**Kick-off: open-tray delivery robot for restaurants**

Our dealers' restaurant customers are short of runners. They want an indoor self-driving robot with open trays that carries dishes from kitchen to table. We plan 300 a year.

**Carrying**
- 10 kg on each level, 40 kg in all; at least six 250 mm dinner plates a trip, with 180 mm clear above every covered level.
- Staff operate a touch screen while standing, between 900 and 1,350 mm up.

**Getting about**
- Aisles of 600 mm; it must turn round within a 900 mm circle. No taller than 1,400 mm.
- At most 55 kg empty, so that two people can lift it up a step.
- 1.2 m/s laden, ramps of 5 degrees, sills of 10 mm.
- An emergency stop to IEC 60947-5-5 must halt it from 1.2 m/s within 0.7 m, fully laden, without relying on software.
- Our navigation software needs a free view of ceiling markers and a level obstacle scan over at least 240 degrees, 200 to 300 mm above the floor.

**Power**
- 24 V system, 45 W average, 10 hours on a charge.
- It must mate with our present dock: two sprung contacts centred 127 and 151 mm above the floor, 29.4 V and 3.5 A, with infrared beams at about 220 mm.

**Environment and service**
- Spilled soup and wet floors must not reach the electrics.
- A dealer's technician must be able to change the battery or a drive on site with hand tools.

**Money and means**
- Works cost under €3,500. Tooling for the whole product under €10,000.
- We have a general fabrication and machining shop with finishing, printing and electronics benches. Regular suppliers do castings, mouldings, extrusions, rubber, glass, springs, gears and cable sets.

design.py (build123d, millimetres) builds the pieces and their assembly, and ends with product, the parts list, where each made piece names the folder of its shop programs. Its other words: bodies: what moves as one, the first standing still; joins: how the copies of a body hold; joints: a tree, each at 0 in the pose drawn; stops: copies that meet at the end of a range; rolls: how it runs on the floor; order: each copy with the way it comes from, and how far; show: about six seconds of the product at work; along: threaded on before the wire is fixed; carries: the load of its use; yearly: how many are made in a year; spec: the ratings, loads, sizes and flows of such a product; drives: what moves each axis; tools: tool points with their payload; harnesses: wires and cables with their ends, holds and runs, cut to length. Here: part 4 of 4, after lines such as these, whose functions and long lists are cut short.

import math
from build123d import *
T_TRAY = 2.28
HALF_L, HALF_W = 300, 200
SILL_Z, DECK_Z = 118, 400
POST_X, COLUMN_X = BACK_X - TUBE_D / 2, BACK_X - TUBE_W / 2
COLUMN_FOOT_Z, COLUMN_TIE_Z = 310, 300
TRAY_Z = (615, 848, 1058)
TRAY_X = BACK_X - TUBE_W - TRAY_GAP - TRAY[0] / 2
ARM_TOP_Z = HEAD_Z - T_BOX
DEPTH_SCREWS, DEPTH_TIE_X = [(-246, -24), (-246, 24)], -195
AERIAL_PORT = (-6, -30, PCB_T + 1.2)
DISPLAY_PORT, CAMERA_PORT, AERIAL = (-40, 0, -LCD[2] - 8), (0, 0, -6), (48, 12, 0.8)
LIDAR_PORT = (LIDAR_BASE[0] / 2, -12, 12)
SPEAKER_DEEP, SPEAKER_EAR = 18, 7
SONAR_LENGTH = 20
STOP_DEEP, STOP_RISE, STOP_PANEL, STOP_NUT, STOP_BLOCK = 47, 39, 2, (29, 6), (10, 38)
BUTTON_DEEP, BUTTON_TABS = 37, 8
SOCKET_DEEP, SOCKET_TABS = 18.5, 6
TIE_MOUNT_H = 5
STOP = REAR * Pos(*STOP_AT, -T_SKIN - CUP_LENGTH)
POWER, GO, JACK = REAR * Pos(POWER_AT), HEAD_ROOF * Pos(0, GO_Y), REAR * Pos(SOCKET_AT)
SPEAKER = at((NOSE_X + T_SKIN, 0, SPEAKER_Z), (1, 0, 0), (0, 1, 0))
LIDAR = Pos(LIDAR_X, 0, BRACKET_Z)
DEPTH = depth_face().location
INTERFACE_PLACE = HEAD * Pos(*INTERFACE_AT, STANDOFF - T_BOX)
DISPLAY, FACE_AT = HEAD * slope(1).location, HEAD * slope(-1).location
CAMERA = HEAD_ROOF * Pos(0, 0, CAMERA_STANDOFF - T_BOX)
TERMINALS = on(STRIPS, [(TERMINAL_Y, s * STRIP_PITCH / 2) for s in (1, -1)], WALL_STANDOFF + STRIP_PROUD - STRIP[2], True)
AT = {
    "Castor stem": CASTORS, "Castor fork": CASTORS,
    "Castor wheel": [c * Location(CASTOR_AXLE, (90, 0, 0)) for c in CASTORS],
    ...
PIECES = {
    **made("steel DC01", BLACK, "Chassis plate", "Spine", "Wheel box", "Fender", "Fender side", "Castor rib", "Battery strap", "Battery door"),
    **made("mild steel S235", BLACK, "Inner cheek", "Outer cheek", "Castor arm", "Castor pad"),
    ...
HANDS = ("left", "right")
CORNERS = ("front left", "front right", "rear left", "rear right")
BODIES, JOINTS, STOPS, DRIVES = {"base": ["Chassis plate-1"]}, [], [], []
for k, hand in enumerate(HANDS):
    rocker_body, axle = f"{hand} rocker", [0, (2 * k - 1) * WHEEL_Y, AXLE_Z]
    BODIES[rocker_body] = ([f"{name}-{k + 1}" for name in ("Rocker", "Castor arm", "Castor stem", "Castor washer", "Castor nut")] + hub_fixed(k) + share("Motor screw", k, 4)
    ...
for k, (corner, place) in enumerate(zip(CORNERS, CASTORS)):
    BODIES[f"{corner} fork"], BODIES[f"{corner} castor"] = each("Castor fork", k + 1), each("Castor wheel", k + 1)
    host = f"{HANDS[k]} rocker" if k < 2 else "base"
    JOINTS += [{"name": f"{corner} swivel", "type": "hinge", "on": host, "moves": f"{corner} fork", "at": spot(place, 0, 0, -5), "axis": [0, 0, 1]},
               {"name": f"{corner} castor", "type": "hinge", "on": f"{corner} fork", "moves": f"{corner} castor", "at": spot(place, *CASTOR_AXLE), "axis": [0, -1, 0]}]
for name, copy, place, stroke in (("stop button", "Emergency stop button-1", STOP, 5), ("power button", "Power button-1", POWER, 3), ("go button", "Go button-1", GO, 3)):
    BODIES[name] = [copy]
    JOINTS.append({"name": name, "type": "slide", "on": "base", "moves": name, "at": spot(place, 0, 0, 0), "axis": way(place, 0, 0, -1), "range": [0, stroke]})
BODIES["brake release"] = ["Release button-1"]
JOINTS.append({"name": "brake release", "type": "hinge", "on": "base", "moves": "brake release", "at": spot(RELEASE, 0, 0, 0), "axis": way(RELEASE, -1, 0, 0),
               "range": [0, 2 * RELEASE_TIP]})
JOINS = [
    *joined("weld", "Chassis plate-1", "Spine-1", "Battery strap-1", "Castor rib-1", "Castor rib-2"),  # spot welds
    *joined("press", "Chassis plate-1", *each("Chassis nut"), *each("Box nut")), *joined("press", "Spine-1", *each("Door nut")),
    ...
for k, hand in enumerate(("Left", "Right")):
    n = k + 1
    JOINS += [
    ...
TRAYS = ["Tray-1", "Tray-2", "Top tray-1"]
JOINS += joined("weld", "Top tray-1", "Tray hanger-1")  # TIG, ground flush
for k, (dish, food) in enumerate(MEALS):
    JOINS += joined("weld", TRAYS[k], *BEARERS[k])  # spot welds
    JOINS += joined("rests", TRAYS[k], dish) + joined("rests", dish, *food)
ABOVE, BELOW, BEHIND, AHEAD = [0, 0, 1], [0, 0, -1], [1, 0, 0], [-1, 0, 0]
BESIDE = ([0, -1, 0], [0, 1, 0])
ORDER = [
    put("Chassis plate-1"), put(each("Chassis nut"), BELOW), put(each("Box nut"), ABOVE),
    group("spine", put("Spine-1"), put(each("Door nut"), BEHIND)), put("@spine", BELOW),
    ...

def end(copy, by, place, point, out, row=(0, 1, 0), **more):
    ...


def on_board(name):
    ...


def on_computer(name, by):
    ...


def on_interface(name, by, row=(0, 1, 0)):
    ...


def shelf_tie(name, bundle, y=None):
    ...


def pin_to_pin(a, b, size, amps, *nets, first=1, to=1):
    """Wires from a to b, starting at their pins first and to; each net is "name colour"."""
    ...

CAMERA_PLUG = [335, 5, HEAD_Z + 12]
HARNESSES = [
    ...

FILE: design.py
    {"name": "Lidar", "after": "Board screw-1",
     "ends": {"computer": on_computer("lidar", "USB-A"), "lidar": end("Lidar base-1", "USB-C", LIDAR, LIDAR_PORT, BEHIND)},
     "runs": [["computer", 100, "lidar"]], "cables": [{"kind": "USB cable", "d": 3.5, "from": "computer", "to": "lidar", "amps": 0.5}]},
    {"name": "Depth camera", "after": "Board screw-1",
     "ends": {"computer": on_computer("depth", "USB-A"), "camera": end("Depth camera-1", "USB-C", DEPTH, (0, 0, 0), BELOW, BEHIND)},
     "holds": {"tie": {"tie": "Tie mount-5", "at": [DEPTH_TIE_X, 0, SILL_Z + TIE_MOUNT_H + 2.2], "along": AHEAD}},
     "runs": [["computer", 185, [-150, 12, 225], [-150, 2, 160], "tie", 52, "camera"]],
     "cables": [{"kind": "USB cable", "d": 4, "from": "computer", "to": "camera", "amps": 0.4}]},

    {"name": "Emergency stop", "after": "Socket nut-1",
     "ends": {"board": on_board("stop"),
              **{name: end("Emergency stop contacts-1", "ferrule", STOP, (0, s * STOP_BLOCK[1] / 2, 8 - STOP_DEEP), (0, s, 0), (1, 0, 0), pitch=STOP_BLOCK[0])
                 for name, s in (("upper", 1), ("lower", -1))}},
     "holds": {"tie": shelf_tie("stop", 4.5)},
     "runs": [["board", 60, "tie", 50, "upper"], ["tie", 125, [212, -60, 220], [214, -62, 175], "lower"]],
     "wires": [["+12V", "board.1", "upper.1", "AWG22 yellow", 0.11], ["STOP_LOOP", "board.2", "lower.1", "AWG22 orange", 0.11],
               ["STOP", "board.3", "upper.2", "AWG22 white", 0.01], ["GND", "board.4", "lower.2", "AWG22 black", 0.01]]},
    {"name": "Power switch", "after": "Socket nut-1",
     "ends": {"board": on_board("switch"), "switch": end("Power switch-1", "solder", POWER, (0, 0, -BUTTON_DEEP), BELOW, BEHIND, pitch=BUTTON_TABS)},
     "holds": {"tie": shelf_tie("switch", 3.5)}, "runs": [["board", 60, "tie", 120, "switch"]],
     "wires": pin_to_pin("board", "switch", "AWG22", 1.2, "KEY red", "VSW orange")},
    {"name": "Charging socket", "after": "Socket nut-1",
     "ends": {"board": on_board("socket"), "socket": end("Charging socket-1", "solder", JACK, (0, 0, -SOCKET_DEEP), BELOW, BEHIND, pitch=SOCKET_TABS)},
     "holds": {"tie": shelf_tie("socket", 4.5)}, "runs": [["board", 70, "tie", 120, "socket"]],
     "wires": [["JACK", "board.1", "socket.1", "AWG18 red", 3.5], ["GND", "board.3", "socket.2", "AWG18 black", 3.5]]},
    {"name": "Charging strips", "after": "Terminal screw-1",
     "ends": {"board": on_board("strips"),
              **{name: end(f"Charging strip-{k + 1}", "ring M3", TERMINALS[k], (0, 0, 0), BEHIND, ABOVE) for k, name in enumerate(("plus", "minus"))}},
     "holds": {"tie": shelf_tie("strips", 4.5), "fork": {"at": [262, 36, 180], "along": [0.3, -0.1, -0.95]}},
     "runs": [["board", 70, "tie", 110, "fork", 65, [282, 10, 153], "plus"], ["fork", 85, [282, 10, 129], "minus"]],
     "wires": [["STRIP", "board.1", "plus.1", "AWG18 red", 3.5], ["GND", "board.2", "minus.1", "AWG18 black", 3.5]]},
    {"name": "Dock", "after": "Socket nut-1",
     "ends": {"board": on_board("dock"), "dock": {"board": "Dock board-1", "ref": "J1"}},
     "holds": {"tie": shelf_tie("dock", 4)}, "runs": [["board", 60, "tie", 115, "dock"]],
     "wires": pin_to_pin("board", "dock", "AWG26", 0.01, "IR1 white", "IR2 grey", "IR3 violet", "+3V3 red", "GND black")},
    {"name": "Ultrasonic", "after": "Socket nut-1",
     "ends": {"board": on_board("sonar"),
              **{hand: end(f"Ultrasonic sensor-{k + 1}", "lead", AT["Ultrasonic sensor"][k], (0, 0, -SONAR_LENGTH), BELOW, BEHIND) for k, hand in enumerate(HANDS)}},
     "holds": {"tie": shelf_tie("sonar", 4.5), "fork": {"at": [266, 0, 145], "along": BELOW}},
     "runs": [["board", 60, "tie", 145, [225, 0, 200], "fork", 65, "left"], ["fork", 65, "right"]],
     "wires": [wire for k, hand in enumerate(HANDS) for wire in pin_to_pin("board", hand, "AWG26", 0.02, "+5V red", f"SONAR{k + 1} white", "GND black", first=3 * k + 1)]},
    {"name": "Loudspeaker", "after": "@shell",
     "ends": {"computer": on_computer("audio", "JST PH 2"), "speaker": end("Loudspeaker-1", "lead", SPEAKER, (22, 12, SPEAKER_DEEP), ABOVE, BEHIND)},
     "runs": [{"via": ["computer", 90, "speaker"], "cover": "twisted"}],
     "wires": pin_to_pin("computer", "speaker", "AWG26", 0.6, "SPK+ red", "SPK- black")},

    {"name": "Column", "after": "Column screw-1",
     "ends": {"board": on_board("head"), "lan": on_computer("lan", "RJ45"), "usb": on_computer("ceiling", "USB-A"),
              "head": on_interface("power", "JST XH 2"), "head_lan": on_interface("lan", "RJ45", BEHIND),
              "camera": {"by": "JST SM 4", "at": CAMERA_PLUG, "out": BESIDE[1], "row": BEHIND, "mates": "Ceiling camera.plug"}},
     "holds": {"tie": shelf_tie("head", 3.5), "foot": {"tie": "Column beam-1", "at": [COLUMN_X - 3.5, 0, COLUMN_TIE_Z], "along": ABOVE},
               "top": {"by": "tape", "on": "Column-1", "at": [COLUMN_X - 3.5, 0, ARM_TOP_Z - 8], "along": ABOVE}},
     "runs": [["board", 85, "tie", 135, "foot"], ["lan", 300, [140, 2, 308], "foot"], ["usb", 300, [140, -26, 308], "foot"],
              {"via": ["foot", 780, "top"], "cover": "braid"}, ["top", 100, [275, -10, 1125], "head"],
              ["top", 190, [278, 22, 1138], [248, 68, 1128], "head_lan"], ["top", 120, [295, 20, 1115], [318, 45, 1105], "camera"]],
     "wires": pin_to_pin("board", "head", "AWG22", 0.6, "+12V yellow", "GND black"),
     "cables": [{"kind": "Cat6 slim patch cable", "d": 3.8, "from": "lan", "to": "head_lan"},
                {"kind": "USB cable", "d": 3.2, "from": "usb", "to": "camera", "amps": 0.4}]},
    # the hood's four leads are long enough to plug them on the open head floor, with the hood held 200 above it
    {"name": "Ceiling camera", "after": "Interface screw-1",
     "ends": {"plug": {"by": "JST SM 4", "at": CAMERA_PLUG, "out": BESIDE[0], "row": BEHIND, "mates": "Column.camera"},
              "camera": end("Ceiling camera-1", "lead", CAMERA, CAMERA_PORT, BELOW)},
     "runs": [["plug", 320, [325, -42, 1108], [290, -45, 1150], [255, -5, 1160], [280, 35, 1150], [300, 10, 1155], [281, 0, 1190], "camera"]],
     "cables": [{"kind": "USB cable", "d": 3.2, "from": "plug", "to": "camera", "amps": 0.4}]},
    {"name": "Display", "after": "Interface screw-1",
     "ends": {"board": on_interface("display", "DF13 2x10"), "display": end("Display-1", "DF13 2x10", DISPLAY, DISPLAY_PORT, BELOW, BEHIND)},
     "runs": [["board", 300, [262, -70, 1150], [290, -92, 1175], [325, -95, 1120], [300, -75, 1098], [290, -50, 1112], "display"]],
     "cables": [{"kind": "LVDS and USB touch cable", "d": 3.5, "from": "board", "to": "display", "amps": 0.5}]},
    {"name": "Go button", "after": "Interface screw-1",  # soldered to the switch beforehand, and only plugged here
     "ends": {"board": on_interface("button", "JST PH 2"), "button": end("Go switch-1", "solder", GO, (0, 0, -BUTTON_DEEP), BELOW, BEHIND, pitch=BUTTON_TABS)},
     "runs": [["board", 310, [240, 15, 1135], [215, 60, 1110], [260, 95, 1100], [325, 85, 1105], [285, 73, 1130], "button"]],
     "wires": pin_to_pin("board", "button", "AWG26", 0.01, "GO green", "GND black")},
    {"name": "Aerial", "after": "Interface screw-1",
     "ends": {"board": end("Interface board-1", "U.FL", INTERFACE_PLACE, AERIAL_PORT, ABOVE, BEHIND, exit=[0, -1, 0]),
              "aerial": end("Aerial-1", "lead", FACE_AT, (20, 0, -AERIAL[2]), BELOW)},
     "runs": [["board", 280, [225, -98, 1110], [245, -90, 1165], [262, -45, 1175], [250, -55, 1125], [235, -25, 1128], "aerial"]], "cables": [{"kind": "coax", "d": 1.13, "from": "board", "to": "aerial"}]},
]

LEVELS = [("Deck lid-1", DECK_Z), *[(copy, z + T_TRAY) for copy, z in zip(TRAYS, TRAY_Z)]]
LEVEL_KG = 10

product = {
    "name": "Restaurant food delivery robot",
    "yearly": 300,
    "pieces": PIECES,
    "bodies": BODIES,
    "joins": JOINS,
    "joints": JOINTS,
    "stops": STOPS,
    "drives": DRIVES,
    "rolls": {"along": [-1, 0, 0], "wheels": [[f"{hand} wheel", f"Tyre-{k + 1}"] for k, hand in enumerate(HANDS)]
              + [[f"{corner} castor", f"Castor wheel-{k + 1}"] for k, corner in enumerate(CORNERS)]},
    "tools": [{"on": copy, "at": [TRAY_X, 0, z], "payload_kg": LEVEL_KG} for copy, z in LEVELS],  # the dishes' weight at one point of each level
    "carries": [{"on": [copy], "newtons": 10 * LEVEL_KG} for copy, _ in LEVELS],
    "harnesses": HARNESSES,
    "order": ORDER,
    "show": [
        {"move": {"go button": 3}, "seconds": 0.3},
        {"move": {"go button": 0, "roll": 100, "rear left swivel": 180, "rear right swivel": -180}, "seconds": 0.7},
        {"move": {"roll": 800}, "seconds": 1.8},
        {"move": {"go button": 3}, "seconds": 0.5},
        {"move": {"go button": 0, "roll": 700, "front left swivel": 180, "front right swivel": -180, "rear left swivel": 0, "rear right swivel": 0}, "seconds": 0.7},
        {"move": {"roll": -100}, "seconds": 1.8},
        {"move": {"roll": 0, "front left swivel": 0, "front right swivel": 0}, "seconds": 0.6},
    ],
    "spec": {"size": [None, 2 * HALF_W, 1250], "grams": 43000, "volts": 24, "watts": 45, "run_hours": 10},
}
